I'm back from a consumer brand that sells household cleaning machines and has them made under contract. They want a window cleaning robot: it clings to upright glass, finds its own way over the pane and wipes it with damp cloth, so that people in flats needn't lean out.

What they need:
- 50,000 a year, at a works price of no more than 48 euros without the adapter.
- At most 330 x 160 x 105 mm and 1.2 kg, lifted off the glass with one hand.
- Framed panes from 0.4 m square, a square metre in five minutes, wiped right up to the frame.
- 30 ml of water on board, usable in whatever direction the robot points.
- Cloths that can be washed, and changed without tools.
- 24 V and 80 W while cleaning, from their stock adapter. It gives 3.75 A through a 5.5 x 2.5 mm barrel plug with an M8 x 0.75 lock ring.
- In a power cut it must stay on the glass for at least 20 minutes and sound an alarm. Their 4 mm safety rope must tie on.
- Status lights and their infrared remote must work from both sides of the glass.
- 0 to 40 °C, with splashes and drips.

They had trouble with returns on an earlier product of another kind, so they also want it to open for repair with an ordinary screwdriver.

We would make it in our own plastics moulding and assembly shop. The toolroom allows no more than two side slides in a mould. The line works by hand and has no time for shimming or setting, so parts must find their own place.

**Design reasoning**

**Two feet that are also the cloths**

At the limit of 1.2 kg the robot weighs 11.8 N. I take a friction of 0.5 for damp cloth on glass, a figure still to be tested, so standing still already needs 24 N pressed on the pane.

The obvious layout is two rubber tracks with a cloth between them. If 32 N press the cloth, it drags with 16 N. With the weight, the tracks must pull 28 N, so at the same friction they need 56 N of their own, 88 N in all. Two turning pads do better: one stands while the other wipes and the body swings about the standing one. Then 32 N on each pad, 64 N in all, both wipes and grips. The standing pad holds 16 N. I choose the pads.

The width limit allows pads 145 mm across. Set 150 mm apart they clear each other by 5 mm, and the robot is 295 mm long. The body's ends have a radius of 69.5 mm, so the pads stand out by 3 mm and reach the frame first. The cloth's edge is rounded, though: its flat ends at a radius of 68.5 mm, which leaves up to 4 mm along the frame. Nor can round pads reach into a corner: 1.41 x 72.5 - 68.5 = 34 mm stays unwiped there, measured on the diagonal.

**Suction**

Each pad is stretched over a ring with a flat land 19 mm wide, which seals through the cloth. At 2.8 kPa the circle inside the land, of 51 mm radius, gives 23 N. The pressure falling off across the land adds 9 N, which makes the 32 N.

A fan over each disc would sit where the disc's gearing must go, and would need a second motor and driver. One fan in the middle draws from both discs through a common chamber. The back plate of its closed impeller is 62 mm across and turns at 22,000 rpm, a tip speed of 71 m/s. Density times speed squared is then 6 kPa, and I ask for just under half of that. The bought brushless motor gives 0.019 N m x 2,300 rad/s = 44 W. At an assumed leak of 3 l/s the air itself takes 8.4 W; the rest covers losses. The leak through wet cloth must be tested.

Between each turning disc and the base lies a ring of soft EPDM sponge, 4 mm thick and squeezed to 3 mm, with a polyester film as its sliding face. I allow 0.16 N m for its drag.

**Turning the discs**

Wiping takes 0.5 x 32 N x 61 mm = 0.98 N m, and with the seal 1.14 N m. A brushed 24 V motor of 0.018 N m, geared 113 to 1 at an estimated efficiency of 0.65, gives 1.3 N m at 67 rpm. That is enough up to a friction of 0.58. The current limit allows 2.2 N m for starting.

The price aim speaks for brushed motors without encoders: a gyroscope measures the swing, and motor current tells of the frame. Both drives share every piece, one turned half round against the other.

For 113 to 1, spur gears need three stages of 4.8. A single worm stage at module 1 needs a wheel about 115 mm across, which leaves no room for the fan. A motor standing on top of the gears would reach 95 mm above the glass, and put 90 g high up at each end. So I lay the motor flat: a one-start steel worm drives a 30-tooth acetal wheel, whose 13-tooth pinion drives a nylon gear of 49. At 2.2 N m the last tooth carries 2.2 / 0.0245 = 90 N over 7.3 mm of face, about 35 MPa at a form factor of 0.35. Whether acetal and nylon bear that at every start has to be worked out. The worm's thrust is 2.2 / 3.77 / 0.0152 = 38 N. A 623 ball bearing takes it both ways, and the worm slides on the motor's shaft behind a cross pin, so hardly any of it reaches the motor.

The wheel is moulded with a plain rim and then hobbed, since a helix doesn't draw straight out of a mould. Its teeth aren't throated round the worm, so contact is close to a point; wear stays open until the contact pressure is worked out and a wheel has been run for its life. Case and lid, in glass-filled nylon, part on the worm's axis. Tapered ribs wedge the motor plate as the lid goes down, so that nobody should have to shim the mesh.

Two 6801 bearings, 19 mm apart, carry each disc. An 8 mm square lug drives it, at 2.2 / (0.208 x 8³ mm³) = 21 MPa in shear, and one screw only keeps it on.

Gravity on the swinging body asks for 10.7 N x 75 mm = 0.80 N m. On the way up, the wiper's drag helps if both discs turn the same way. On the way down that drag would add to gravity: 1.78 N m against a standing pad that grips with 0.98 at most. So the controller reverses the wiper there, and this needs proving on glass. With the body upright, the standing pad would carry the weight and the wiper's 0.98 N m together, and slip. There the controller turns both discs the same way and starts them together, the wiper so slowly that its sideways drag offsets that moment; the speed has to be tested.

**Water for the cloths**

A pump's pick-up would run dry as the robot turns. I use a piezo mesh atomiser, fed by a felt wick that lies along the tank's lid. It leans 20 degrees towards the glass and sprays beside the body.

**Staying up without the mains**

Walking takes 2.1 A for the fan, 0.8 and 0.2 A for the discs and 0.08 A for the rest: 3.2 A, or 76 W. In a power cut the discs stop and the fan runs on at 16,000 rpm, where pressure drops with speed squared to 1.5 kPa, or 17 N a pad. Both pads then stand and hold 17 N against 10.7 N. At 20 W a 7.4 Wh pack would last 22 minutes when new, but only 18 once it had lost a fifth, and then the robot falls. So I take 12.6 Wh in four flat cells. The pack is 55 x 20 x 36 mm and stands between gearbox and rope notch, 2.5 mm off the middle to clear the gearbox's screw. There is no emergency stop, because a stopped fan drops the robot; the rope is the last safeguard.

**Opening, wiring and putting together**

Base and shell are ABS mouldings that meet 36 mm above the glass. A spine about 65 mm wide with a finger pocket on each side is the grip. Each pocket needs a slide, which uses up the allowance, so the 18 air vents lie in one pocket and are formed by its slide.

The large units go into the base from above: tank, the two finished gear motors, chamber cover, fan, main board, battery. Three pairs of leads are pressed into combs on the fan housing, and no lead crosses a turning joint. Socket and button share one plug, and the upper lamps have another; both leads have slack, so the shell can lie open beside the base while it is connected. Six screws from below close the case; discs and pads follow. For repair the pad rings snap off and bare those screws, while the discs stay on. Pointed dogs let a ring find its disc from any angle. I estimate 70 N for a straight pull and 20 N at the rim, to be tested.

One lamp board looks up through the shell. Its twin looks through the base at the waist, where no pad covers its lamps or receiver.

**Check against the brief**

- Size: met, 295 x 145 x 92 mm against 330 x 160 x 105. Mass: not shown, as 1,095 g is only a budget; pieces, leads and water have to be added up.
- Power: 76 W against 80 while walking, on estimated currents still to be measured. Starting peaks miss it: 3.7 A, or 89 W, though just inside the adapter's 3.75 A. Either the discs' joint limit drops from 1.5 to 1.1 A, or the buyer must allow the peaks.
- Adapter plug and lock ring: met. Rope: met for fit, with a 6.5 mm hole; catching a fall is to be tested.
- Wiping to the frame: missed, by up to 4 mm along the sides and 34 mm in the corners. A question for the buyer, since a round pad can't fill a corner, nor a cloth drawn round an edge lie flat right up to the frame: may these places stay unwiped?
- Water: missed in some directions. The tank is 60.6 x 33.8 x 15.3 mm inside, or 31.3 ml. Draft takes 0.3 ml, and boss, ribs and wick take some 0.4 ml more than the neck adds, which leaves 30.6 ml. With an end down, 1 ml lies beyond the wick; with the outer side down, the atomiser's boss keeps nearly 5 ml from it. The wick must reach both ends and the outer wall. Walls of 1.5 mm would leave some 29 ml, so they are 1.2 mm thick and the lid stands just 0.7 mm from the fan housing.
- Power cut: 12.6 Wh x 0.8 for age x an assumed 0.7 for cold / 20 W = 21 minutes, too close to call; to be tested at 0 °C with an aged pack, and the pack must grow if it falls short. The charger pauses while the fan runs, so the controller must refuse to start on a part-charged pack. The alarm is a buzzer on the main board, also to be tested.
- Smallest pane: a quarter turn in a corner needs 295 mm, so 0.4 m leaves room; steering is to be tested.
- Speed: each pair of 30-degree steps gains 78 mm in about 2.4 s, under two minutes a square metre without overlap; to be tested.
- Use in any direction, lifting with one hand, lights and remote through glass, splashes, 0 to 40 °C: to be tested.
- Opening with a screwdriver: met. Cloths: no tool is needed; the rings' pull and washing are to be tested.
- Slides: met, two at most, in the shell. No shimming: not shown; the worm's 0.16 mm of backlash is gone if the axes lie 0.22 mm too close, and the tolerances have to be summed against that.
- Price: not costed, which must be done before release. Brushed motors, no encoders, one fan and two identical drives serve it.

The wiper's reversal and its slow speed must be proved on glass before release.

design.py (build123d, millimetres) builds the pieces and their assembly, and ends with product, the parts list, where each made piece names the folder of its shop programs. Part 1 of 3:

FILE: design.py
"""Twin-disc window cleaning robot: a fan holds it to the glass through two turning pads."""

import functools
from math import acos, asin, atan, atan2, cos, degrees, hypot, pi, radians, sin, tan

from build123d import *


UP = (Align.CENTER, Align.CENTER, Align.MIN)
DOWN = (Align.CENTER, Align.CENTER, Align.MAX)
ENDS = (Rot(0, 0, 180), Rot(0, 0, 0))  # end A has the socket, end B the window

# Body outline and heights above the glass
DISC_Y = 75
END_R = 69.5
WAIST_X = 63
WAIST_R = (DISC_Y**2 + WAIST_X**2 - END_R**2) / (2 * (END_R - WAIST_X))
WALL = 2
BASE_Z, SEAM_Z = 19, 36
FLOOR_Z = BASE_Z + WALL
BASE_LEAN, BASE_EDGE_R = 1.8, 2
SHELL_OUTSIDE = [(0, SEAM_Z), (0.5, 48.5), (1.6, 49.6), (2.8, 58.2), (12, 66.4), (14, 95)]  # inset, z
SHELL_BLENDS = (1.2, 1.2, 2.5)  # radii at the step's two creases and at the shoulder
SHELL_INSIDE = [(2.4, SEAM_Z), (2.7, 48), (3.6, 49), (4.7, 57.2), (13.9, 65.4), (16, 95)]
LAP_H, LAP_SKIN, LAP_PLAY = 2.5, 1.1, 0.15

# Shell
CROWN_Z, DOME_ACROSS_R, DOME_ALONG_R, CREST_R = 90, 125, 375, 2
BADGE_D, BADGE_Z, BADGE_RIM_D, BADGE_FLARE = 33, 92, 35.5, 28
DECK_Y, DECK_Z, DECK_FALL, DECK_CROWN_R = 59, 71.7, 6, 600  # floor of an end recess, at its inner wall
RECESS_X, RECESS_SPREAD, RECESS_CORNER_R, RECESS_DRAFT = 18, 20, 8, 12
GRIP_X, GRIP_Z, GRIP_R, GRIP_DRAFT = 35.3, 68, 205, 11  # foot of a side recess's wall
LEDGE_Z, LEDGE_FLAT, LEDGE_R = 64, 14, 26  # its floor
POCKET_Y, POCKET_X, POCKET_Z, POCKET_TOP, POCKET_ARCH_R = 50, 29, 69, 83, 230
SLOTS, SLOT_PITCH, SLOT_W, SLOT_Z, SLOT_MARGIN = 18, 5, 2, 72.5, 1.5
ROPE_Y, ROPE_D, CHANNEL_W, CHANNEL_Z = 137, 6.5, 11.5, 43.5
NOTCH_W, NOTCH_Y, NOTCH_Z, ROPE_EDGE_R = 10.5, 133, 28, 0.6
FILM = 0.5
WINDOW_Y, WINDOW_IN_X, WINDOW_CORNER, WINDOW_END_Y, WINDOW_SINK = 68, 15.5, (25.8, 106), 111, 0.7
LABEL_Y, LABEL_SIZE, LABEL_SINK = 66.5, (33, 11), 0.4
BUTTON_Y, BEZEL_D, BEZEL_H, BUTTON_CAP_D = 89.5, 19, 2.2, 11
BUTTON_HOLE, BUTTON_DEPTH, BUTTON_TRAVEL = 16.5, 12, 1
SOCKET_Y, SOCKET_TOP, SOCKET_SEAT_Z, SOCKET_AF, SOCKET_FLANGE_T = 118.5, 70, 63.4, 11, 2
SOCKET_THREAD, SOCKET_PITCH = 8, 0.75  # M8 x 0.75 for the plug's lock ring, round a 5.5 x 2.5 barrel
SOCKET_DEPTH, SOCKET_NUT_H = 10, 2

# Tapping screws ST2.9 and ST2.2, with pilots of 0.8 d
PILOT, CLEAR, BOSS_D, EAR_R = 2.3, 3.4, 6, 4.2
SMALL_PILOT, SMALL_CLEAR, SMALL_BOSS_D = 1.75, 2.5, 4.5
TOWERS = [(38, 119), (-38, 119), (-55, 55), (-38, -119), (38, -119), (55, -55)]
TOWER_Z, TOWER_BORE = 48, 6.4

# Air chamber and fan
CHAMBER_X, CHAMBER_Y, CHAMBER_R, CHAMBER_WALL, CHAMBER_Z = 19, 45, 6, 1.8, 30
GASKET_T, GASKET_GAP = 2, 1.4  # foam, squeezed by 30%
COVER_Z = CHAMBER_Z + GASKET_GAP
FAN_Z = COVER_Z + WALL
FAN_POSTS = [(sx * 25, sy * 40) for sx in (-1, 1) for sy in (-1, 1)]
PORT_R, PORT_X, PORT_Y = 41.5, 15, 42.5
VOLUTE_START, VOLUTE_HALF, VOLUTE_END, VOLUTE_WALL, VOLUTE_TOP = 33, 37.3, 42, 1.8, 49.2  # radii at 0, 180 and 360 degrees
OUTLET_X, OUTLET_Y = 31.5, (-19, 13)
IMPELLER_R, EYE_R, IMPELLER_WALL, BACKPLATE_Z, SHROUD_Z = 31, 12, 1.5, 45.7, (38.3, 41.4)
BLADES, BLADE_T, BLADE_SWEEP = 9, 1.2, 62
FAN_SHAFT, FAN_SHAFT_FLAT, FAN_SHAFT_Z, FAN_PILOT_D = 4, 3.5, 40.5, 11
FAN_THREAD, FAN_THREAD_L, FAN_NUT_Z = 3, 7, 38.2  # M3 end of the shaft, with a lock nut
FAN_MOTOR_Z, FAN_FLANGE_T, FAN_SCREW_R, FAN_SOCKET_X = 59, 2, 22.5, 3
FAN_SCREWS = [(FAN_SCREW_R * cos(radians(a)), FAN_SCREW_R * sin(radians(a))) for a in (0, 120, 240)]
BARB, BARB_D, BARB_TOP, TUBE_D, TUBE_BORE = (8, 39.5), 3, 41, 4.4, 2.6
COMBS, COMB_H, COMB_TINE, COMB_BEAD = [(-28.5, -12), (-28.5, 12)], 6, 1.2, 0.2  # lead clips on the fan housing
COMB_SLOTS = {"button": (-3.3, 1.4), "supply": (0, 2), "motor A": (3.4, 1.6)}  # place and width; each takes a pair of leads

# Disc drive, about the disc's axis: worm 1:30, then 13:49
SPUR_M, PINION_TEETH, GEAR_TEETH, SHIFT = 1, 13, 49, 0.35
WORM_M, WHEEL_TEETH, WORM_PITCH_D, WORM_L, WORM_BACKLASH = 1, 30, 6, 10, 0.08  # the module is measured square to the teeth
PRESSURE_ANGLE, CLUSTER_ANGLE = 20, 30
SPUR_DEDENDUM, WHEEL_DEDENDUM = 1.35, 1.25  # in modules; the moulded spur teeth have fully rounded roots
LEAD_ANGLE = asin(WORM_M / WORM_PITCH_D)  # 9.6 degrees, which is the wheel's helix too
WORM_LEAD = pi * WORM_M / cos(LEAD_ANGLE)
WORM_FLANK = atan(tan(radians(PRESSURE_ANGLE)) / cos(LEAD_ANGLE))
WHEEL_R = WHEEL_TEETH * WORM_LEAD / (2 * pi)
CENTRES = SPUR_M * (PINION_TEETH + GEAR_TEETH) / 2
CLUSTER = (CENTRES * cos(radians(CLUSTER_ANGLE)), CENTRES * sin(radians(CLUSTER_ANGLE)))
WORM_X = CLUSTER[0] + WHEEL_R + WORM_PITCH_D / 2
WORM_TIP_D, WORM_ROOT_D = WORM_PITCH_D + 2 * WORM_M, WORM_PITCH_D - 2.5 * WORM_M
WORM_ROOT_W = WORM_LEAD / 2 + WORM_BACKLASH - 2.5 * WORM_M * tan(WORM_FLANK)
SPLIT_Z = 38.5  # gear case meets lid, level with the worm's axis
CASE_Z, CASE_WALL, CASE_DRAFT, CASE_R, LID_Z = FLOOR_Z + GASKET_GAP, 1.8, 0.6, 26.5, 45.5
CASE_FLOOR_Z = CASE_Z + CASE_WALL
CASE_EARS, LID_EAR_T, DOWEL_D, DOWEL_H, DOWEL_PLAY = [(-26.6, -18.6), (57, 18), (30.5, 38)], 3, 5.4, 1.2, 0.2
BEARING_BORE, BEARING_OD, BEARING_W, BEARING_Z, BEARING_BOSS_D = 12, 21, 5, (20.5, 39.5), 25  # 6801-2RS
SEAT_FIT, JOURNAL_FITS = 0.05, (0.04, -0.05)  # tight by so much; the upper journal slides, so that no press goes through the balls
GEAR_Z, WHEEL_Z, WHEEL_RIM_R, PIN_D, PIN_L, PIN_Z, CLUSTER_Z = (27.5, 34.8), (35.5, 41.5), 12, 5, 22, 23, 26.2
LUG, LUG_Z, LUG_TOP, LUG_GATE = 8, 9.5, 18.5, 2.5
MOTOR_D, MOTOR_L, MOTOR_TABS, MOTOR_BOSS_D, MOTOR_SHAFT, MOTOR_SHAFT_L, MOTOR_SCREW_X = 27.7, 42.6, 5, 10, 3.17, 9, 8  # 395 can
MOTOR_TAB_X, MOTOR_BACK = 9, 20.5  # the motor's face lies MOTOR_BACK from the worm wheel's axis
MOTOR_Y = CLUSTER[1] - MOTOR_BACK
SADDLE_Y, SADDLE_W, SADDLE_Z = MOTOR_Y - 30, 26, 30.5
PLATE_W, PLATE_T, PLATE_R, PLATE_PLAY = 32, 1.52, 1.5, 0.25
CRUSH_X, CRUSH_D, CRUSH = 14.4, 1.2, 0.045  # ribs in case and lid that wedge the motor plate
WORM_START, WORM_SHOULDER, WORM_END = 2.5, 32.5, 38.5  # from the motor's face
WORM_HUB_D, WORM_NECK_D, WORM_RELIEF_D, WORM_RELIEF_L = 6, 4.6, 3.4, 3
WORM_BORE, WORM_BORE_L = 3.2, 7.5  # slides on the motor's shaft, so that no thrust reaches the motor
CROSS_PIN_D, CROSS_PIN_Z, WORM_SLOT_W, WORM_SLOT_L = 1.5, 4, 1.6, 3  # the pin in the motor's shaft drives the worm by this slot
CROSS_PIN_FIT = 0.02  # the shaft's cross hole is tight by so much
THRUST_BORE, THRUST_OD, THRUST_W, THRUST_SHOULDER_D, THRUST_SQUEEZE = 3, 10, 4, 8, 0.04  # 623-2Z, which takes the worm's thrust both ways
CLIP_GROOVE_D, CLIP_D, CLIP_T, CLIP_GROOVE_W = 2.3, 6, 0.6, 0.65  # E-clip DIN 6799
JOURNAL_D, CLIP_Z = THRUST_BORE - 0.01, WORM_SHOULDER + THRUST_W
WORM_ROOM_END = WORM_SHOULDER - 1.5

# Disc, ring and pad
PAD_D, PAD_T, HEM_R = 145, 3, 58
PAD_STRETCH = 1.4  # the cloth is made 2% smaller than its ring
RING_R, RING_TOP, RING_SHOULDER_R, RING_RIM_Z, RING_BORE_R, RING_EDGE_R = PAD_D / 2 - PAD_T + PAD_STRETCH, 12, 57, 7.5, 39.3, 1
RING_WALL, RING_RIBS = 1.8, 24
DISC_R, DISC_TOP, DISC_SKIRT_Z, SPOKES, SPOKE_T, WINDOW_R = 51, 15.5, 7.8, 6, 1.5, (15, 35.5)
LEDGE_UNDER = DISC_SKIRT_Z - RING_WALL
HOOK_W, HOOK_T, HOOK_CATCH, HOOK_PLAY, HOOK_RAMP, HOOK_TIP_Z = 8.5, 1, 0.5, 0.2, 55, 4.3
DOGS, DOG_SPAN, DOG_T, DOG_TOP, KEY_Z, POINT_ANGLE = 72, (44, 47.5), 1.8, 12.5, 8.1, 25  # the ring's pointed dogs and the disc's pointed keys
SEAL_R, SEAL_T = (44, 48), 4  # closed-cell EPDM sponge, 10 kPa at its squeeze of 25%

# Water tank and nozzle
TANK_Y, NECK_W, TANK_INSET, SILL_Z, NECK_TOP = 11, 34, 3.2, 50.5, 62
TANK_X, TANK_SPAN, TANK_Z, TANK_WALL = (-57.5, -41), (-18, 45), (21.3, 57.5), 1.2
TANK_SCREWS, TANK_EAR_Z = [(-46.5, -22.5), (-46.5, 49.5)], 28.5
FILLER_X, FILLER_D, VENT_D = -49.5, 9, 0.6
BASIN, BASIN_LIP = 1.2, 1.7  # under the plug; it is open outward, where an overflow runs off
DAM = [(-62.5, TANK_SCREWS[0][1]), (-38.5, TANK_SCREWS[0][1]), (-38.5, TANK_SCREWS[1][1]), TANK_SCREWS[1], TOWERS[2]]
DAM_Z, DRAIN_D, DRAINS = 26, 3, [(-55, -19.5), (-55, 46.5)]
WICK_T, WICK_W, WICK_STEM, WICK_INSET, WICK_GAP, WICK_Z = 4, 4, 4.5, 3.2, 3.6, 31.3  # felt, squeezed by 10%
PLUG_X, PLUG_T, PLUG_R, PLUG_TAB = (-55.5, -42), 2.7, 4, (-56, 0.5)
NOZZLE_Z, NOZZLE_W, NOZZLE_TOP, NOZZLE_PROUD, NOZZLE_D = 28.8, 46, 33.5, 0.6, 6.6
ATOMISER_D, ATOMISER_T, ATOMISER_FACE_D, MESH_DEPTH, WATER_D = 12.8, 4, 11.5, 1.8, 7
SEAT_D, SEAT_X = 12, -58.7  # the ring's barrelled rim seals in this bore, whose floor sets its tilt
ATOMISER_X, ATOMISER_Z, ATOMISER_TILT = -54.2, 31.5, 20  # its wet face; the mist meets the glass 80 mm from the body's side
NOZZLE_BACK, NOZZLE_LEAN = -59.4, 12

# Boards and battery
BOARD_X, BOARD_Y, BOARD_Z, BOARD_T, BOARD_R, BOARD_HOLE = (-50, 32), (46.5, 108), 50.5, 1.6, 3, 3.2
BOARD_TOP = BOARD_Z + BOARD_T
BOARD_POSTS, BOARD_REST = [(24, 51), (-38, 68), (-24, 101)], (12, 105.5)  # three screws and a rest
PLUGS = {"button": (-44.5, 52), "mist": (-37.3, 52), "supply": (-26.5, 53), "fan": (-0.5, 52), "motor B": (13, 52), "motor A": (-14, 62),
         "battery": (14, 90), "top lamps": (-42, 90), "bottom lamps": (22, 68)}
PLUG_H = {"button": 6, "mist": 8, "supply": 16.5, "fan": 9.8, "motor B": 9.8, "motor A": 9.8, "top lamps": 6.3, "bottom lamps": 6.3}  # JST plugs, mated
BATTERY_PLUG = (12, 3.4)  # it lies flat and faces the battery: its reach from its pins, and the height of its leads
SENSOR, SENSOR_W, SENSOR_H, SENSOR_TOP = (-14, 52), 7, 3.4, 9.5
LAMP_Y, LAMP_PITCH = 95, 10.5
LAMP_BOARD_X, LAMP_BOARD_Y, LAMP_BOARD_T, LAMP_BOARD_R, EYE_Y, LAMP_PLUG = (-22, 22), (-14.5, 4.5), 1.2, 2, -10, (-18.5, -5)
TOP_LAMP_Z, BOTTOM_LAMP_X, BOTTOM_LAMP_Z, LAMP_HOLE, EYE_HOLE = 61.5, 52, 27, 4, 6
LAMP_WINDOW = (19, 29)
BATTERY, BATTERY_X, BATTERY_Y, TAPE_T = (55, 20, 36), -2.5, 120.3, 1  # off the middle, clear of the gearbox's ear
COUPLING, COUPLING_SIZE, COUPLING_DEPTH, COUPLING_PLUG_H = (-14, -121, 28.5), (7.4, 6.9, 16.9), 6.2, 7.8  # Micro-Fit 3.0 pair between shell and base
CRADLE_WALL, CRADLE_GRIP, CRADLE_FIT = 1.3, 3, 0.08

LAMPS = [(k * LAMP_PITCH, 0) for k in (-1, 0, 1)]
LAMP_SCREWS = [(k * LAMP_PITCH, EYE_Y) for k in (-1, 1)]
TOP_LAMPS = Pos(0, LAMP_Y, TOP_LAMP_Z - LAMP_BOARD_T)
BOTTOM_LAMPS = Plane((BOTTOM_LAMP_X, 0, BOTTOM_LAMP_Z + LAMP_BOARD_T), (0, 1, 0), (0, 0, -1)).location
DRIVES = [end * Pos(0, DISC_Y) for end in ENDS]
MOTOR = Plane((WORM_X, MOTOR_Y, SPLIT_Z), (1, 0, 0), (0, 1, 0)).location
ATOMISER = Pos(ATOMISER_X, TANK_Y, ATOMISER_Z) * Rot(0, -90 - ATOMISER_TILT, 0)


# Ways of building that several pieces share

def outline(inset, z):
    """The waisted outline of the body, drawn in by inset."""
    lean = atan2(DISC_Y, WAIST_X + WAIST_R)
    r = END_R - inset
    x, y = r * cos(lean), DISC_Y - r * sin(lean)
    half = [((x, -y), (WAIST_X - inset, 0), (x, y)), ((x, y), (0, DISC_Y + r), (-x, y))]
    return Wire([Edge.make_three_point_arc(*[(s * u, s * v, z) for u, v in arc]) for s in (1, -1) for arc in half])


def waisted(rows):
    """A solid through outlines, a row being (inset, z)."""
    return Solid.make_loft([outline(*row) for row in rows], ruled=True)


def turned(points, x=0, y=0):
    """A solid of revolution about z through (radius, z) points."""
    with BuildPart() as body:
        with BuildSketch(Plane.XZ):
            with BuildLine():
                Polyline(*points, close=True)
            make_face()
        revolve(axis=Axis.Z)
    return Pos(x, y) * body.part


def pin(d, z0, z1, x=0, y=0, lean=0.6):
    """A boss or a core pin: d across at its tip z1, and wider by the draft towards its root z0."""
    return turned([(0, z0), (d / 2 + abs(z1 - z0) * tan(radians(lean)), z0), (d / 2, z1), (0, z1)], x, y)


def drafted(sketch, z0, z1, angle=1):
    """The sketch laid at z0 and drawn to z1, narrowing by the angle of draft."""
    way = (0, 0, 1 if z1 > z0 else -1)
    with BuildPart() as body:
        extrude(Pos(0, 0, z0) * sketch, abs(z1 - z0), dir=way)
        if angle:
            draft(body.faces().filter_by(lambda f: abs(f.normal_at().Z) < 0.5), Plane((0, 0, z0), z_dir=way), angle)
    return body.part


def block(x0, x1, y0, y1, z0, z1):
    return Pos(min(x0, x1), min(y0, y1), min(z0, z1)) * Solid.make_box(abs(x1 - x0), abs(y1 - y0), abs(z1 - z0))


def rounded(x0, x1, y0, y1, r=0):
    """A rectangle as a sketch, with corners of radius r."""
    with BuildSketch() as plan:
        with Locations(((x0 + x1) / 2, (y0 + y1) / 2)):
            RectangleRounded(abs(x1 - x0), abs(y1 - y0), r) if r else Rectangle(abs(x1 - x0), abs(y1 - y0))
    return plan.sketch


def disc(r, x=0, y=0):
    with BuildSketch() as plan:
        with Locations((x, y)):
            Circle(r)
    return plan.sketch


def strap(a, b, width):
    """A sketch with round ends about the points a and b."""
    with BuildSketch() as plan:
        SlotCenterPoint(((a[0] + b[0]) / 2, (a[1] + b[1]) / 2), b, width)
    return plan.sketch


def tube(d, bore, z0, z1, x=0, y=0):
    return turned([(bore / 2, z0), (d / 2, z0), (d / 2, z1), (bore / 2, z1)], x, y)


def rod(d, z0, z1, x=0, y=0):
    return tube(d, 0, z0, z1, x, y)


def pilot(d, mouth, bottom, x=0, y=0):
    """A hole for a tapping screw or a pin, with a lead-in; a deep one has draft, and is d across 4 mm down."""
    lead, depth = 0.4 if bottom > mouth else -0.4, abs(bottom - mouth)
    r = lambda down: d / 2 + (4 - down) * tan(radians(0.55 if depth > 8 else 0))
    return turned([(0, mouth), (d / 2 + 0.3, mouth), (r(0.4), mouth + lead), (r(depth), bottom), (0, bottom)], x, y)


def along_x(solid):
    """A solid drawn along z from a (y, z) outline, turned to lie along x."""
    return Plane.YZ.location * solid


def flank(rows):
    """What lies outboard of the waist at -x, a row being (inset, z)."""
    return ENDS[0] * turned([(0, rows[0][1]), *[(WAIST_R + inset, z) for inset, z in rows], (0, rows[-1][1])], WAIST_X + WAIST_R)


def spot(place, x=0, y=0, z=0):
    return tuple((place * Pos(x, y, z)).position)


def teeth(module, count, shift, thinning, phase=0, helix=0, hobbed=False):
    """An involute gear's outline, with a tooth centred on the angle phase. A moulded root is one arc, a hobbed one flat."""
    angle, pitch = atan(tan(radians(PRESSURE_ANGLE)) / cos(helix)), module * count / 2 / cos(helix)
    dedendum, root_rise = (WHEEL_DEDENDUM, 0.15) if hobbed else (SPUR_DEDENDUM, 0.5)
    base, tip, root = pitch * cos(angle), pitch + module * (1 + shift), pitch - module * (dedendum - shift)
    involute = lambda a: tan(a) - a
    half = lambda r: (pi * pitch / count + 2 * module * shift * tan(angle) - thinning) / (2 * pitch) + involute(angle) - involute(acos(min(base / r, 1)))
    low = max(root + root_rise * module, base)
    radii = [low, (low + tip) / 2, tip]
    foot, step = half(low) + 0.1 * module / root, 2 * pi / count
    at = lambda r, a: (r * cos(a), r * sin(a), 0)
    tooth = [Edge.make_three_point_arc(*[at(r, -half(r)) for r in radii]), Edge.make_line(at(tip, -half(tip)), at(tip, half(tip))),
             Edge.make_three_point_arc(*[at(r, half(r)) for r in radii[::-1]])]
    if hobbed:
        tooth = [Edge.make_line(at(root, -foot), at(low, -half(low))), *tooth,
                 Edge.make_line(at(low, half(low)), at(root, foot)), Edge.make_line(at(root, foot), at(root, step - foot))]
    else:
        tooth.append(Edge.make_three_point_arc(at(low, half(low)), at(root, step / 2), at(low, step - half(low))))
    return Face(Wire([edge.rotate(Axis.Z, phase + 360 * k / count) for k in range(count) for edge in tooth]))


def deck(y, sink=0):
    """A place on the middle line of the floor of recess B, lying in that floor."""
    return Pos(0, y, DECK_Z - (y - DECK_Y) * tan(radians(DECK_FALL))) * Rot(-DECK_FALL, 0, 0) * Pos(0, 0, -sink)


# Shell

def dome(wall=0):
    with BuildPart() as body:
        with BuildSketch(Plane.XZ):
            with BuildLine():
                r, half, centre = DOME_ACROSS_R - wall, radians(38), CROWN_Z - DOME_ACROSS_R
                x, edge_z = r * sin(half), centre + r * cos(half)
                Bezier((-x, edge_z), (0, centre + r / cos(half)), (x, edge_z), weights=[1, cos(half), 1])  # a true arc
                Polyline((x, edge_z), (x, 0), (-x, 0), (-x, edge_z))
            make_face()
        spindle = Axis((0, 0, CROWN_Z - DOME_ALONG_R), (1, 0, 0))
        revolve(axis=spindle, revolution_arc=54)
    return body.part.rotate(spindle, -27) & block(-90, 90, -152, 152, 50, 100)


def recess_walls(grow=0):
    """What the walls of the end recess enclose, from well below its floor upward."""
    low = 46
    lean = (DECK_Z - low) * tan(radians(RECESS_DRAFT))
    spread = radians(RECESS_SPREAD)
    with BuildSketch() as plan:
        y = DECK_Y - grow
        x = RECESS_X + grow * tan(pi / 4 - spread / 2)
        far = x + 120 * tan(spread)
        Polygon((-x, y), (x, y), (far, y + 120), (-far, y + 120), align=None)
        fillet(plan.vertices().group_by(Axis.Y)[0], RECESS_CORNER_R + grow)
        offset(amount=-lean, kind=Kind.INTERSECTION)
    return drafted(plan.sketch, low, 96, -RECESS_DRAFT)


def under_deck(wall=0):
    return deck(DECK_Y) * Pos(0, 0, -DECK_CROWN_R) * Solid.make_cylinder(DECK_CROWN_R - wall, 150, Plane((0, -15, 0), (1, 0, 0), (0, 1, 0)))


def grip_wall(grow=0):
    """What the wall of the side recess at +x encloses."""
    r = lambda z: GRIP_R + grow + (z - GRIP_Z) * tan(radians(GRIP_DRAFT))
    return turned([(0, 46), (r(46), 46), (r(96), 96), (0, 96)], GRIP_X + GRIP_R)


def under_ledge(wall=0):
    """What lies below the floor of the side recess at +x."""
    start, r, sweep = WAIST_R + LEDGE_FLAT, LEDGE_R + wall, radians(40)
    with BuildPart() as body:
        with BuildSketch(Plane.XZ):
            with BuildLine():
                end = (start + r * sin(sweep), LEDGE_Z + LEDGE_R - r * cos(sweep))
                RadiusArc((start, LEDGE_Z - wall), end, -r)
                Polyline(end, (start + 30, end[1]), (start + 30, 50), (WAIST_R - 10, 50), (WAIST_R - 10, LEDGE_Z - wall), (start, LEDGE_Z - wall))
            make_face()
        revolve(axis=Axis.Z)
    return Pos(WAIST_X + WAIST_R, 0) * body.part


def shell_wall():
    with BuildPart() as wall:
        add(waisted(SHELL_OUTSIDE))
        for (_, z), r in zip(SHELL_OUTSIDE[1:], SHELL_BLENDS):
            fillet(wall.edges().filter_by(GeomType.CIRCLE).filter_by_position(Axis.Z, z - 0.01, z + 0.01), r)
    return wall.part


@functools.cache
def shell_skin():
    """The shell's outer shape as one solid."""
    with BuildPart() as skin:
        add(dome())
        for end in ENDS:
            add([end * recess_walls(), end * grip_wall()], mode=Mode.SUBTRACT)
        crest = skin.faces().filter_by(GeomType.REVOLUTION).edges().filter_by(lambda e: abs(e.center().X) < 70 and abs(e.center().Y) < 140 and e.center().Z > 55)
        fillet(crest, CREST_R)
        for end in ENDS:
            add(end * (under_deck() & recess_walls(CREST_R + 0.5) & block(-90, 90, 0, 152, 50, 100)))
            add(end * (under_ledge() & grip_wall(CREST_R + 0.5)))
        add(block(-90, 90, -152, 152, SEAM_Z - 1, 54))
        add(shell_wall(), mode=Mode.INTERSECT)
        add(pin(BADGE_RIM_D, CROWN_Z - 4, BADGE_Z, lean=BADGE_FLARE))
    return skin.part


def pocket_back(grow=0):
    r = lambda z: GRIP_R + GRIP_X - POCKET_X + grow + (z - POCKET_Z) * tan(radians(3))
    return turned([(0, 60), (r(60), 60), (r(96), 96), (0, 96)], GRIP_X + GRIP_R)


def pocket_section():
    with BuildSketch() as section:
        with Locations((0, POCKET_TOP - POCKET_ARCH_R)):
            Circle(POCKET_ARCH_R)
        add(rounded(-POCKET_Y, POCKET_Y, POCKET_Z, 96), mode=Mode.INTERSECT)
        fillet(section.vertices(), 2)
    return section.sketch


@functools.cache
def finger_pocket():
    """The pocket under the grip at +x, running on outward as its slide does."""
    return along_x(drafted(pocket_section(), POCKET_X - 3, 110, -0.6)) & pocket_back()


@functools.cache
def vent_slots():
    with BuildPart() as slots:
        for k in range(SLOTS):
            y = (k - (SLOTS - 1) / 2) * SLOT_PITCH
            top = POCKET_TOP - SLOT_MARGIN - y**2 / (2 * POCKET_ARCH_R)
            back = POCKET_X + y**2 / (2 * GRIP_R)
            add(along_x(drafted(strap((y, SLOT_Z + SLOT_W / 2), (y, top - SLOT_W / 2), SLOT_W), back + 1.5, back - 4.5, 1)))
    return slots.part


def window_outline(grow=0):
    x, y = WINDOW_CORNER
    with BuildSketch() as plan:
        with BuildLine():
            Polyline((-x, y), (-WINDOW_IN_X, WINDOW_Y), (WINDOW_IN_X, WINDOW_Y), (x, y))
            ThreePointArc((x, y), (0, WINDOW_END_Y), (-x, y))
        make_face()
        fillet(plan.vertices(), 1.5)
        if grow:
            offset(amount=grow)
    return Pos(0, -WINDOW_Y) * plan.sketch


def rope_way(width):
    """The U round the rope hole, open towards the end of the body."""
    return strap((0, -ROPE_Y), (0, -ROPE_Y - 16), width)


def hexagon(across_flats, x=0, y=0):
    with BuildSketch() as plan:
        with Locations((x, y)):
            RegularPolygon(across_flats / 2, 6, major_radius=False)
    return plan.sketch


@functools.cache
def shell_room():
    """The hollow of the shell, with its bosses and rope tube left standing."""
    with BuildPart() as room:
        add(dome(WALL))
        for end in ENDS:
            add(end * (recess_walls(WALL) - under_deck(WALL)), mode=Mode.SUBTRACT)
            add(end * (grip_wall(WALL) - under_ledge(WALL)), mode=Mode.SUBTRACT)
            add(end * (pocket_back(WALL) & drafted(rounded(0, 60, -POCKET_Y - WALL - 1, POCKET_Y + WALL + 1), 96, POCKET_Z - WALL)), mode=Mode.SUBTRACT)
        add(block(-90, 90, -152, 152, SEAM_Z - 1, 54))
        add(waisted(SHELL_INSIDE), mode=Mode.INTERSECT)
        add(waisted([(LAP_SKIN, SEAM_Z), (LAP_SKIN + 0.1, SEAM_Z + LAP_H)]))
        add(pin(BADGE_RIM_D - 2 * WALL, CROWN_Z - 6, BADGE_Z - FILM - WALL, lean=BADGE_FLARE))
        # the wall is eased where it slides down past the tank
        add(block(-70, -50, TANK_Y - NECK_W / 2 - 0.6, TANK_Y + NECK_W / 2 + 0.6, SEAM_Z + 4, SILL_Z + 0.5) - flank([(TANK_INSET - 0.6, 30), (TANK_INSET - 0.25, 60)]))
        # rope channel and its tube
        add(drafted(rope_way(CHANNEL_W + 2 * WALL), CHANNEL_Z - WALL, 70, -1.5), mode=Mode.SUBTRACT)
        add(drafted(rope_way(ROPE_D + 3), SEAM_Z, CHANNEL_Z, -1), mode=Mode.SUBTRACT)
        # seat of the socket
        add(pin(16, 70, SOCKET_SEAT_Z - WALL, 0, -SOCKET_Y, 2), mode=Mode.SUBTRACT)
        for x, y in TOWERS:
            add(pin(BOSS_D, 70, TOWER_Z, x, y), mode=Mode.SUBTRACT)
            add(pilot(PILOT, TOWER_Z, TOWER_Z + 12.5, x, y))
        for x, y in LAMP_SCREWS:
            add(pin(SMALL_BOSS_D, 71, TOP_LAMP_Z, x, LAMP_Y + y), mode=Mode.SUBTRACT)
            add(pilot(SMALL_PILOT, TOP_LAMP_Z, TOP_LAMP_Z + 5.9, x, LAMP_Y + y))
    return room.part


def tank_opening():
    return drafted(rounded(-80, PLUG_X[1] - 0.35, TANK_Y - NECK_W / 2 - 0.1, TANK_Y + NECK_W / 2 + 0.1, PLUG_R), SILL_Z, POCKET_Z - 1, -3)


@functools.cache
def shell_face():
    """The skin with the recesses and holes that open upward."""
    with BuildPart() as face:
        add(shell_skin())
        add(drafted(rope_way(CHANNEL_W), CHANNEL_Z, 70, -1.5), mode=Mode.SUBTRACT)
        fillet(face.edges(Select.NEW), ROPE_EDGE_R)
        add(rod(BADGE_D + 0.3, BADGE_Z - FILM, BADGE_Z + 1), mode=Mode.SUBTRACT)
        add(deck(WINDOW_Y, WINDOW_SINK) * drafted(window_outline(0.15), 0, 1.5, -8), mode=Mode.SUBTRACT)
        width, length = LABEL_SIZE
        add(ENDS[0] * deck(LABEL_Y, LABEL_SINK) * drafted(rounded(-width / 2 - 0.15, width / 2 + 0.15, -length / 2 - 0.15, length / 2 + 0.15, 0.8), 0, 1, -8), mode=Mode.SUBTRACT)
        for x, y in LAMPS:
            add(rod(LAMP_HOLE, 63, 75, x, LAMP_Y + y), mode=Mode.SUBTRACT)
        add(rod(EYE_HOLE, 63, 75, 0, LAMP_Y + EYE_Y), mode=Mode.SUBTRACT)
        add(rod(BUTTON_HOLE, 63, 75, 0, -BUTTON_Y + 0.1), mode=Mode.SUBTRACT)
        add(drafted(hexagon(SOCKET_AF + 0.2, 0, -SOCKET_Y), SOCKET_SEAT_Z, 70, -3), mode=Mode.SUBTRACT)
        add(rod(SOCKET_THREAD + 0.3, 58, 70, 0, -SOCKET_Y), mode=Mode.SUBTRACT)
        add(pin(ROPE_D, CHANNEL_Z + 1, SEAM_Z - 1, 0, -ROPE_Y, 0.6), mode=Mode.SUBTRACT)
        add(tank_opening(), mode=Mode.SUBTRACT)
    return face.part


def make_shell():
    with BuildPart() as shell:
        add(shell_face())
        add(shell_room(), mode=Mode.SUBTRACT)
        add([end * finger_pocket() for end in ENDS], mode=Mode.SUBTRACT)
        add(vent_slots(), mode=Mode.SUBTRACT)
    return shell.part


def film(sketch, thickness=FILM):
    with BuildPart() as sheet:
        extrude(sketch, thickness, dir=(0, 0, 1))
    return sheet.part


def label_outline():
    return rounded(-LABEL_SIZE[0] / 2, LABEL_SIZE[0] / 2, -LABEL_SIZE[1] / 2, LABEL_SIZE[1] / 2, 0.7)


def lamp_window_outline(grow=0):
    x, y = (size / 2 + grow for size in LAMP_WINDOW)
    return rounded(-x, x, -y, y, 3 + grow)


def make_badge():
    return film(disc(BADGE_D / 2))


def make_window():
    return film(window_outline())


def make_label():
    return film(label_outline())


def make_lamp_window():
    return film(lamp_window_outline())


# Base

def chamber_outline(grow=0):
    return rounded(-CHAMBER_X - grow, CHAMBER_X + grow, -CHAMBER_Y - grow, CHAMBER_Y + grow, CHAMBER_R + grow)


def nozzle_window(grow=0):
    return rounded(TANK_Y - NOZZLE_W / 2 - grow, TANK_Y + NOZZLE_W / 2 + grow, FLOOR_Z + 0.2 - grow, NOZZLE_TOP + grow, 1.5 + grow)


def base_inside():
    return [(BASE_LEAN + WALL - 0.2, FLOOR_Z), (2.35, SEAM_Z), (2.3, SEAM_Z + LAP_H)]


def rib(a, b, top, thickness=1.2):
    return drafted(strap(a, b, thickness), top, FLOOR_Z - 0.5, -0.6)


def cradle():
    """A pocket that grips the harness socket upright, with a ledge to stop on and a gap for its leads."""
    ledge, top = COUPLING[2], COUPLING[2] + CRADLE_GRIP + 0.6
    with BuildPart() as pocket:
        add(drafted(coupling_outline(CRADLE_WALL), top, FLOOR_Z - 0.5, -0.6))
        add(drafted(coupling_outline(-CRADLE_FIT / 2), ledge, top, 0), mode=Mode.SUBTRACT)
        add(drafted(coupling_outline(-CRADLE_FIT / 2), top - 0.6, top, -30), mode=Mode.SUBTRACT)
        add(drafted(coupling_outline(-0.7), top, FLOOR_Z - 0.5, 0.6), mode=Mode.SUBTRACT)
        add(drafted(rounded(-2.6, 2.6, 0, COUPLING_SIZE[1]), top, FLOOR_Z - 0.5, 0.6), mode=Mode.SUBTRACT)
    return pocket.part


@functools.cache
def base_face():
    """The base seen from below: the tray as one solid, with the hollows that open downward."""
    with BuildPart() as face:
        add(waisted([(BASE_LEAN, BASE_Z), (0, SEAM_Z)]))
        fillet(face.edges().group_by(Axis.Z)[0], BASE_EDGE_R)
        for place, end in zip(DRIVES, ENDS):
            add(place * turned([(SEAL_R[0] - 1.8, BASE_Z), (SEAL_R[0] - 1.7, BASE_Z - 1.6), (SEAL_R[0] - 0.4, BASE_Z - 1.6), (SEAL_R[0] - 0.3, BASE_Z)]))
            add(place * rod(BEARING_BOSS_D + 0.2, BASE_Z - 1, FLOOR_Z + 0.5), mode=Mode.SUBTRACT)
            with BuildSketch(mode=Mode.PRIVATE) as port:
                add(disc(PORT_R, 0, DISC_Y))
                add(rounded(-PORT_X, PORT_X, 0, PORT_Y), mode=Mode.INTERSECT)
                fillet(port.vertices(), 2)
            add(end * drafted(port.sketch, BASE_Z, FLOOR_Z + 0.5, 0), mode=Mode.SUBTRACT)
            add(end * drafted(rounded(-NOTCH_W / 2, NOTCH_W / 2, NOTCH_Y, 160, 1), NOTCH_Z, BASE_Z - 1, -1), mode=Mode.SUBTRACT)
            fillet(face.edges(Select.NEW), ROPE_EDGE_R)
        add(pin(ROPE_D, NOTCH_Z - 1, SEAM_Z, 0, -ROPE_Y, 0.6), mode=Mode.SUBTRACT)
        for x, y in DRAINS:
            add(rod(DRAIN_D, BASE_Z, FLOOR_Z + 0.5, x, y), mode=Mode.SUBTRACT)
        add(Pos(BOTTOM_LAMP_X + EYE_Y / 2, 0, BASE_Z) * film(lamp_window_outline(0.15)), mode=Mode.SUBTRACT)
        for (x, y), d in [*[(lamp, LAMP_HOLE) for lamp in LAMPS], ((0, EYE_Y), EYE_HOLE)]:
            add(rod(d, BASE_Z, FLOOR_Z + 0.5, *spot(BOTTOM_LAMPS, x, y)[:2]), mode=Mode.SUBTRACT)
    return face.part


@functools.cache
def base_cores():
    """The pins that hollow the towers and board posts from below."""
    return [*[pin(TOWER_BORE, BASE_Z - 1, TOWER_Z - WALL, x, y, 0.6) + rod(CLEAR, TOWER_Z - WALL, TOWER_Z, x, y) for x, y in TOWERS],
            *[pin(3.6, BASE_Z - 1, BOARD_Z - 10.5, x, y, 0.6) for x, y in BOARD_POSTS]]


@functools.cache
def base_fittings():
    """What stands up from the floor: chamber, posts, towers, ribs, and the humps over the rope notches."""
    with BuildPart() as fittings:
        add(drafted(chamber_outline(), CHAMBER_Z, FLOOR_Z - 0.5, -0.6))
        add(drafted(chamber_outline(-CHAMBER_WALL), CHAMBER_Z, FLOOR_Z - 0.5, 0.6), mode=Mode.SUBTRACT)
        posts = [*[(x, y, COVER_Z) for x, y in FAN_POSTS], *[(x, y, TANK_EAR_Z) for x, y in TANK_SCREWS],
                 *[spot(place, x, y, SPLIT_Z - WALL) for place in DRIVES for x, y in CASE_EARS]]
        for x, y in FAN_POSTS:
            add(rib((x, y), (x * (CHAMBER_X - 1) / abs(x), y - 3 * y / abs(y)), CHAMBER_Z - 3))
        # a dam round the tank leads spilt water to the two drains
        for a, b in zip(DAM, DAM[1:]):
            add(rib(a, b, DAM_Z))
        for place, end in zip(DRIVES, ENDS):
            add(rib(spot(place, *CASE_EARS[2])[:2], spot(end, *TOWERS[0])[:2], SEAM_Z - 2))
        for x, y, top in posts:
            add(pin(BOSS_D, FLOOR_Z - 0.5, top, x, y))
        for x, y in BOARD_POSTS:
            add(pin(BOSS_D + 0.2, FLOOR_Z - 0.5, BOARD_Z, x, y, 0.6))
            add(pilot(PILOT, BOARD_Z, BOARD_Z - 9, x, y), mode=Mode.SUBTRACT)
        add(pin(2.8, FLOOR_Z - 0.5, BOARD_Z, *BOARD_REST))
        for x, y in TOWERS:
            add(pin(TOWER_BORE + 3.2, FLOOR_Z - 0.5, TOWER_Z, x, y, 0.6))
            out = Vector(x, y - DISC_Y * y / abs(y)).normalized() * 9
            add(rib((x, y), (x + out.X, y + out.Y), SEAM_Z - 3))
        for x, y in LAMP_SCREWS:
            at = spot(BOTTOM_LAMPS, x, y)[:2]
            add(pin(SMALL_BOSS_D, FLOOR_Z - 0.5, BOTTOM_LAMP_Z, *at))
            add(pilot(SMALL_PILOT, BOTTOM_LAMP_Z, FLOOR_Z, *at), mode=Mode.SUBTRACT)
        for x, y, top in posts:
            add(pilot(PILOT, top, FLOOR_Z - 0.5, x, y), mode=Mode.SUBTRACT)
        # battery pocket: the hump at end B is its fourth side
        x, y = BATTERY[0] / 2 + 1.1, BATTERY_Y - BATTERY[1] / 2 - 1.1
        for side in (-1, 1):
            add(rib((BATTERY_X + side * x, BATTERY_Y - 5), (BATTERY_X + side * x, BATTERY_Y + 5), FLOOR_Z + 8))
        add(rib((-16, y), (16, y), FLOOR_Z + 8))
        add(Pos(*COUPLING[:2]) * cradle())
        # floor ribs, on the side of each drive that the motor leaves free
        for place in DRIVES:
            for angle in (155, 180):
                add(place * Rot(0, 0, angle) * rib((31, 0), (END_R - 3, 0), FLOOR_Z + 5))
            # a saddle catches the motor's tail in a knock
            saddle = rib((WORM_X - SADDLE_W / 2, SADDLE_Y), (WORM_X + SADDLE_W / 2, SADDLE_Y), SADDLE_Z)
            add(place * (saddle - MOTOR * rod(MOTOR_D + 0.6, 0, -MOTOR_L)))
        for end in ENDS:
            add(end * drafted(rounded(-NOTCH_W / 2 - WALL, NOTCH_W / 2 + WALL, NOTCH_Y - WALL, 160, 2), NOTCH_Z + WALL, FLOOR_Z - 0.5, -1))
        add(drafted(rope_way(ROPE_D + 3), SEAM_Z, NOTCH_Z + 1, -1))
    return fittings.part


@functools.cache
def base_room():
    with BuildPart() as room:
        add(waisted([*base_inside(), (2.2, TOWER_Z + 6)]))
        add(base_fittings(), mode=Mode.SUBTRACT)
    return room.part


@functools.cache
def base_top():
    """What rises above the seam: the lip, broken at the rope tube, and the tops of posts and towers."""
    with BuildPart() as top:
        add(waisted([(LAP_SKIN + LAP_PLAY, SEAM_Z), (LAP_SKIN + LAP_PLAY + 0.1, SEAM_Z + LAP_H - 0.2)]))
        add(waisted(base_inside()), mode=Mode.SUBTRACT)
        add(drafted(rope_way(ROPE_D + 3.6), SEAM_Z, SEAM_Z + 4, -3), mode=Mode.SUBTRACT)
        add(base_fittings() & block(-70, 70, -130, 130, SEAM_Z, 60))
    return top.part


def gate_relief():
    # room in the ledge for what is left of the shell's gate
    return drafted(rounded(END_R - LAP_SKIN - 0.1, END_R + 3, DISC_Y - 3.5, DISC_Y + 3.5), SEAM_Z, SEAM_Z - 0.5, 10)


def nozzle_slide():
    return along_x(drafted(nozzle_window(0.15), -WAIST_X + 4.2, -110, -0.6))


def make_base():
    with BuildPart() as base:
        add(base_face())
        add(base_room(), mode=Mode.SUBTRACT)
        add(base_top())
        add(base_cores(), mode=Mode.SUBTRACT)
        add([nozzle_slide(), gate_relief()], mode=Mode.SUBTRACT)
    return base.part


# Air chamber and fan

def volute(grow=0):
    """Two half circles that widen the way the impeller turns, and the pocket under the outlet."""
    with BuildSketch() as plan:
        with BuildLine():
            x, r = (VOLUTE_START - VOLUTE_HALF) / 2, (VOLUTE_START + VOLUTE_HALF) / 2 + grow
            y = OUTLET_Y[1] + grow
            tongue = (x + (r**2 - y**2) ** 0.5, y)
            ThreePointArc(tongue, (x, r), (-VOLUTE_HALF - grow, 0))
            ThreePointArc((-VOLUTE_HALF - grow, 0), ((VOLUTE_END - VOLUTE_HALF) / 2, -(VOLUTE_END + VOLUTE_HALF) / 2 - grow), (VOLUTE_END + grow, 0))
            Polyline((VOLUTE_END + grow, 0), (VOLUTE_END + grow, y), tongue)
        make_face()
        corners = plan.vertices().group_by(Axis.Y)[-1].sort_by(Axis.X)
        fillet(corners[1], 3 + grow)
        fillet(plan.vertices().sort_by_distance(tongue)[0], 3 - grow)
    return plan.sketch


def fan_flange():
    with BuildSketch() as plan:
        add(volute(VOLUTE_WALL))
        for x, y in FAN_POSTS:
            add(strap((x * 0.7, y * 0.7), (x, y), 2 * EAR_R))
    return plan.sketch


def cover_outline():
    with BuildSketch() as plan:
        add([fan_flange(), chamber_outline(1), rounded(-25, 25, -CHAMBER_Y + 1.5, CHAMBER_Y - 1.5)])
    return plan.sketch


def make_chamber_cover():
    with BuildPart() as cover:
        extrude(Pos(0, 0, COVER_Z) * cover_outline(), WALL, dir=(0, 0, 1))
        # a lip centres the fan housing, and a collar dips into the impeller's eye
        add(drafted(volute(-0.15), FAN_Z, FAN_Z + 1.4, 5) - drafted(volute(-1.5), FAN_Z, FAN_Z + 1.4, -5))
        add(pin(2 * EYE_R - 1.1, FAN_Z, SHROUD_Z[0] - 0.8, lean=1))
        add(turned([(0, COVER_Z), (EYE_R - 1, COVER_Z), (EYE_R - 2, COVER_Z + 1.2), (EYE_R - 2.1, SHROUD_Z[0]), (0, SHROUD_Z[0])]), mode=Mode.SUBTRACT)
        add(turned([(0, FAN_Z), (BARB_D / 2 + 0.15, FAN_Z), (BARB_D / 2 + 0.05, BARB_TOP - 0.6), (BARB_D / 2 - 0.05, BARB_TOP), (0, BARB_TOP)], *BARB))
        add(pin(1, COVER_Z, BARB_TOP, *BARB), mode=Mode.SUBTRACT)
        for x, y in FAN_POSTS:
            add(rod(CLEAR, COVER_Z, FAN_Z, x, y), mode=Mode.SUBTRACT)
    return cover.part


def chamber_gasket_outline():
    with BuildSketch() as plan:
        add(chamber_outline(0.9))
        add(chamber_outline(-CHAMBER_WALL - 0.9), mode=Mode.SUBTRACT)
    return plan.sketch


def make_chamber_gasket():
    return film(chamber_gasket_outline(), GASKET_T)


def fan_housing_room():
    return drafted(volute(), FAN_Z, VOLUTE_TOP, 0.8)


def comb():
    """The leads are pressed down past a bead on each side of their slot."""
    edges = [x + side * (width / 2 + COMB_TINE) for x, width in COMB_SLOTS.values() for side in (-1, 1)]
    with BuildPart() as clip:
        add(drafted(rounded(min(edges), max(edges), -1, 1), COMB_H, 0, -1))
        with BuildSketch(Plane.XZ):
            for x, width in COMB_SLOTS.values():
                half = [(width / 2 - 0.05, 0), (width / 2, COMB_H - 1.8), (width / 2 - COMB_BEAD, COMB_H - 1.2), (width / 2 + 0.2, COMB_H)]
                Polygon(*[(x + u, z) for u, z in half], *[(x - u, z) for u, z in half[::-1]], align=None)
        extrude(amount=2, both=True, mode=Mode.SUBTRACT)
    return clip.part


def make_fan_housing():
    top = VOLUTE_TOP + VOLUTE_WALL
    with BuildPart() as housing:
        add(drafted(volute(VOLUTE_WALL), FAN_Z + WALL, top, 0.8))
        extrude(Pos(0, 0, FAN_Z) * fan_flange(), WALL, dir=(0, 0, 1))
        add(pin(FAN_PILOT_D + 3, top, FAN_MOTOR_Z - 3, lean=1))
        for x, y in FAN_SCREWS:
            add(drafted(strap((x * 0.28, y * 0.28), (x, y), 1.1), FAN_MOTOR_Z - 3.5, top, -1))
            add(pin(BOSS_D, top, FAN_MOTOR_Z, x, y))
            add(pilot(PILOT, FAN_MOTOR_Z, top - 0.4, x, y), mode=Mode.SUBTRACT)
        with Locations(*[(x, y, top) for x, y in COMBS]):
            add(comb())
        add(fan_housing_room(), mode=Mode.SUBTRACT)
        add(turned([(0, VOLUTE_TOP), (FAN_PILOT_D / 2 + 0.05, VOLUTE_TOP), (FAN_PILOT_D / 2 + 0.11, FAN_MOTOR_Z - 3.3), (FAN_PILOT_D / 2 + 0.4, FAN_MOTOR_Z - 3), (0, FAN_MOTOR_Z - 3)]), mode=Mode.SUBTRACT)
        with BuildSketch(Plane.XY.offset(VOLUTE_TOP)) as outlet:
            add(volute(-0.6))
            add(rounded(OUTLET_X, 50, OUTLET_Y[0], OUTLET_Y[1] - 1), mode=Mode.INTERSECT)
        extrude(amount=VOLUTE_WALL, mode=Mode.SUBTRACT)
        for x, y in FAN_POSTS:
            add(rod(CLEAR, FAN_Z, FAN_Z + WALL, x, y), mode=Mode.SUBTRACT)
    return housing.part


def shroud_face():
    """What lies below the face of the shroud on which the blades are welded."""
    return turned([(0, 30), (IMPELLER_R + 2, 30), (IMPELLER_R + 2, SHROUD_Z[1]), (IMPELLER_R - 1, SHROUD_Z[1]), (EYE_R + 2, SHROUD_Z[0]), (0, SHROUD_Z[0])])


def fan_shaft_section(fit=0):
    with BuildSketch() as section:
        Circle((FAN_SHAFT + fit) / 2)
        add(rounded(FAN_SHAFT_FLAT - FAN_SHAFT / 2 + fit / 2, 5, -5, 5), mode=Mode.SUBTRACT)
    return section.sketch


def make_impeller():
    top = BACKPLATE_Z + IMPELLER_WALL
    with BuildPart() as impeller:
        with BuildSketch(mode=Mode.PRIVATE) as blade:
            with BuildLine(mode=Mode.PRIVATE):
                at = lambda r, share: (r * cos(radians(share * BLADE_SWEEP)), -r * sin(radians(share * BLADE_SWEEP)))
                camber = ThreePointArc(at(EYE_R + 0.3, 0), at((EYE_R + IMPELLER_R) / 2, 0.55), at(IMPELLER_R - 1.2, 1))
            SlotArc(camber, BLADE_T + 0.2)
        with PolarLocations(0, BLADES):
            add(drafted(blade.sketch, BACKPLATE_Z, SHROUD_Z[0] - 0.5, 0.8))
        add(shroud_face(), mode=Mode.SUBTRACT)
        add(turned([(0, FAN_NUT_Z), (3.3, FAN_NUT_Z), (4, FAN_SHAFT_Z), (4.3, BACKPLATE_Z - 1), (5.3, BACKPLATE_Z), (IMPELLER_R, BACKPLATE_Z),
                    (IMPELLER_R, top), (4.3, top), (4.2, top + 1.3), (0, top + 1.3)]))
        extrude(Pos(0, 0, FAN_SHAFT_Z) * fan_shaft_section(-0.04), 10, dir=(0, 0, 1), mode=Mode.SUBTRACT)
        add(rod(FAN_THREAD + 0.2, FAN_NUT_Z, FAN_SHAFT_Z), mode=Mode.SUBTRACT)
        add(pin(FAN_SHAFT - 1.2, top + 1.3, top + 0.4, lean=45), mode=Mode.SUBTRACT)
    return impeller.part


def make_shroud():
    low, high = SHROUD_Z
    with BuildPart() as shroud:
        add(turned([(EYE_R + 0.1, FAN_Z + 1), (EYE_R + 1.4, FAN_Z + 1), (EYE_R + 1.5, low - IMPELLER_WALL - 0.5), (EYE_R + 2.2, low - IMPELLER_WALL),
                    (IMPELLER_R - 0.8, high - IMPELLER_WALL), (IMPELLER_R + 0.5, high - IMPELLER_WALL), (IMPELLER_R + 0.5, high + 0.4), (IMPELLER_R - 0.4, high + 0.4),
                    (IMPELLER_R - 0.45, high), (IMPELLER_R - 1, high), (EYE_R + 2, low), (EYE_R + 0.6, low), (EYE_R, low - 0.6)]))
    return shroud.part


# Brushless fan motor, bought: its flange's underside is z = 0

def make_fan_motor_stator():
    with BuildPart() as stator:
        with BuildSketch():
            Circle(14)
            for at in FAN_SCREWS:
                add(strap((0, 0), at, 7.5))
            with Locations(*FAN_SCREWS):
                Circle(CLEAR / 2, mode=Mode.SUBTRACT)
        extrude(amount=FAN_FLANGE_T)
        add(turned([(0, -6.5), (FAN_PILOT_D / 2 - 0.4, -6.5), (FAN_PILOT_D / 2, -6.1), (FAN_PILOT_D / 2, 0), (0, 0)]))
        add(rod(FAN_PILOT_D, FAN_FLANGE_T, 20))  # tower with two ball bearings
        add(rod(FAN_SHAFT + 0.1, -7, 21), mode=Mode.SUBTRACT)
    return stator.part


def make_fan_motor_driver():
    with BuildPart() as driver:
        add(tube(38, FAN_PILOT_D, 3.5, 4.7))
        add(block(FAN_SOCKET_X - 5, FAN_SOCKET_X + 5, 12, 17, FAN_FLANGE_T - 1.5, 3.5) - rod(28.4, 0, 4))  # lead socket
    return driver.part

def make_fan_motor_windings():
    with BuildPart() as windings:
        add(tube(15, FAN_PILOT_D, 8, 18))
        with PolarLocations(0, 9):
            add(block(7, 13, -2.3, 2.3, 6.8, 19.2))
            add(tube(28, 25.6, 8, 18) & block(10, 15, -3.9, 3.9, 8, 18))
    return windings.part


def make_fan_motor_rotor():
    with BuildPart() as rotor:
        add(turned([(0, 24.5), (5, 24.5), (5, 23), (15.5, 23), (17, 21.5), (17, 6.5), (14.4, 6.5), (14.4, 20.3), (0, 20.3)]))
        with PolarLocations(10, 6):
            add(rod(4.5, 20, 24), mode=Mode.SUBTRACT)
        add(rod(FAN_SHAFT, -9.5, 21))
        extrude(Pos(0, 0, FAN_SHAFT_Z - FAN_MOTOR_Z) * fan_shaft_section(), 10, dir=(0, 0, 1))
        add(rod(FAN_THREAD, FAN_SHAFT_Z - FAN_MOTOR_Z, FAN_SHAFT_Z - FAN_MOTOR_Z - FAN_THREAD_L))
        chamfer(rotor.edges().group_by(Axis.Z)[0], 0.3)
    return rotor.part


def make_impeller_nut():
    with BuildPart() as nut:
        extrude(hexagon(5.5), 2.4, dir=(0, 0, 1))
        add(turned([(0, 2.4), (2.6, 2.4), (2.6, 3.6), (2.2, 4), (0, 4)]))
        add(rod(FAN_THREAD, 0, 4), mode=Mode.SUBTRACT)
    return nut.part


def make_pressure_tube():
    start, end = Vector(*BARB, FAN_Z + 1), Vector(*SENSOR, BOARD_TOP + SENSOR_H + 1)
    rise = BOARD_TOP + SENSOR_TOP + 1
    a, b = Vector(*BARB, rise), Vector(*SENSOR, rise)
    with BuildPart() as hose:
        with BuildLine():
            Line(start, a)
            ThreePointArc(a, (a + b) / 2 + Vector(0, 0, (a - b).length / 2), b)
            Line(b, end)
        with BuildSketch(Plane(start)):
            Circle(TUBE_D / 2)
            Circle(TUBE_BORE / 2, mode=Mode.SUBTRACT)
        sweep()
    return hose.part


# Disc drive

def gear_room(grow, end_z):
    """The room for the gears from the split to end_z, or with grow the walls round it."""
    g = grow
    plans = [disc(CASE_R + g), disc(WHEEL_R + WORM_M + 1.1 + g, *CLUSTER),
             rounded(CLUSTER[0] - g, WORM_X + 6.4 + g, MOTOR_Y + 1 - g, MOTOR_Y + WORM_ROOM_END + g, 1 + g),
             rounded(CASE_R - 4 - g, WORM_X + MOTOR_SCREW_X + 3.4 + g, MOTOR_Y + 0.5 - g, MOTOR_Y + 5 + g, 0.5 + g),
             rounded(CASE_R - 4 - g, WORM_X + PLATE_W / 2 + 0.3 + g, MOTOR_Y - PLATE_PLAY - g, MOTOR_Y + PLATE_T + PLATE_PLAY + g, g)]
    with BuildPart() as room:
        for plan in plans:
            add(drafted(plan, SPLIT_Z, end_z, CASE_DRAFT))
    return room.part


def plate_guide(end_z):
    """The rib that closes the inner end of the motor plate's slot."""
    x, y = WORM_X - PLATE_W / 2, MOTOR_Y + PLATE_T + PLATE_PLAY
    with BuildSketch() as plan:
        Polygon((CASE_R - 0.6, MOTOR_Y - 1), (x - 0.3, MOTOR_Y - 1), (x - 0.3, y), (x + 4, y), (x + 4, y + 1.4), (CASE_R - 0.6, y + 1.4), align=None)
    return drafted(plan.sketch, SPLIT_Z, end_z, -CASE_DRAFT)


def crush_ribs(end_z):
    """Tapered ribs on both faces and at both ends of the motor plate's slot. The plate enters freely, and is wedged as the lid is screwed down."""
    sunk = CRUSH_D / 2 - CRUSH
    places = [(x, y) for x in (-CRUSH_X, CRUSH_X) for y in (-sunk, PLATE_T + sunk)] + [(side * (PLATE_W / 2 + sunk - 0.02), PLATE_T / 2) for side in (-1, 1)]
    tip = SPLIT_Z + (0.6 if end_z > SPLIT_Z else -0.6)
    return [turned([(0, end_z), (CRUSH_D / 2, end_z), (CRUSH_D / 2 - 0.2, tip), (0, tip)], WORM_X + x, MOTOR_Y + y) for x, y in places]


def thrust_housing(side):
    """The half tube round the worm's bearing and clip, below the split or above it."""
    r, end = THRUST_OD / 2 + CASE_WALL, WORM_END + 0.8 + CASE_WALL
    return MOTOR * (turned([(0, WORM_ROOM_END + 0.5), (r, WORM_ROOM_END + 0.5), (r, end - 0.4), (0, end)]) & block(-r, r, 0, -side * r, 0, end))


def shaft_seats():
    """Half-round seats for the motor's can, and for the worm's bearing between two shoulders."""
    r, shoulder, end = (THRUST_OD - THRUST_SQUEEZE) / 2, THRUST_SHOULDER_D / 2, WORM_END + 0.8
    bearing = turned([(0, WORM_ROOM_END - 0.5), (shoulder, WORM_ROOM_END - 0.5), (shoulder, WORM_SHOULDER - 0.1), (r, WORM_SHOULDER), (r, CLIP_Z), (shoulder, CLIP_Z + 0.1),
                      (shoulder, end - 0.3), (0, end)])
    return [MOTOR * rod(MOTOR_D + 0.3, -6, 0), MOTOR * bearing]


def case_ears(z0, z1):
    with BuildPart() as ears:
        with BuildSketch(Plane.XY.offset(z0)):
            for (x, y), root in zip(CASE_EARS, [(0, 0), (WORM_X, CASE_EARS[1][1]), CLUSTER]):
                add(strap(root, (x, y), 2 * EAR_R))
        extrude(amount=z1 - z0)
    return ears.part


def bearing_seat(shoulder, mouth):
    lead = 0.4 if mouth > shoulder else -0.4
    r = (BEARING_OD - SEAT_FIT) / 2
    return turned([(0, shoulder), (r, shoulder), (r, mouth - lead), (r + 0.3, mouth), (0, mouth)])


def make_gear_case():
    low, high = BEARING_Z[0], BEARING_Z[0] + BEARING_W
    with BuildPart() as case:
        add([gear_room(CASE_WALL, CASE_Z), thrust_housing(-1), case_ears(SPLIT_Z - WALL, SPLIT_Z)])
        add(gear_room(0, CASE_FLOOR_Z), mode=Mode.SUBTRACT)
        add([plate_guide(CASE_FLOOR_Z - 0.5), *crush_ribs(CASE_FLOOR_Z)])
        r = BEARING_BOSS_D / 2
        add(turned([(0, BASE_Z), (r - 0.5, BASE_Z), (r - 0.03, BASE_Z + 0.5), (r, CASE_Z), (r, CASE_FLOOR_Z), (r - 0.05, high), (0, high)]))
        add(bearing_seat(low - 0.2, high), mode=Mode.SUBTRACT)
        add(rod(BEARING_OD - 3, BASE_Z, low), mode=Mode.SUBTRACT)
        add([pin(PIN_D + 3.6, CASE_FLOOR_Z, CLUSTER_Z, *CLUSTER, 1), pin(PIN_D + 2, CASE_Z, PIN_Z - 1.4, *CLUSTER, 10)])
        add(pilot(PIN_D - 0.04, CLUSTER_Z, PIN_Z, *CLUSTER), mode=Mode.SUBTRACT)
        add(shaft_seats(), mode=Mode.SUBTRACT)
        for x, y in CASE_EARS[:2]:  # hollow dowels that place the lid
            add(pin(DOWEL_D - 0.1, SPLIT_Z, SPLIT_Z + DOWEL_H, x, y, 2))
        for x, y in CASE_EARS:
            add(rod(CLEAR, SPLIT_Z - WALL, SPLIT_Z + DOWEL_H, x, y), mode=Mode.SUBTRACT)
    return case.part
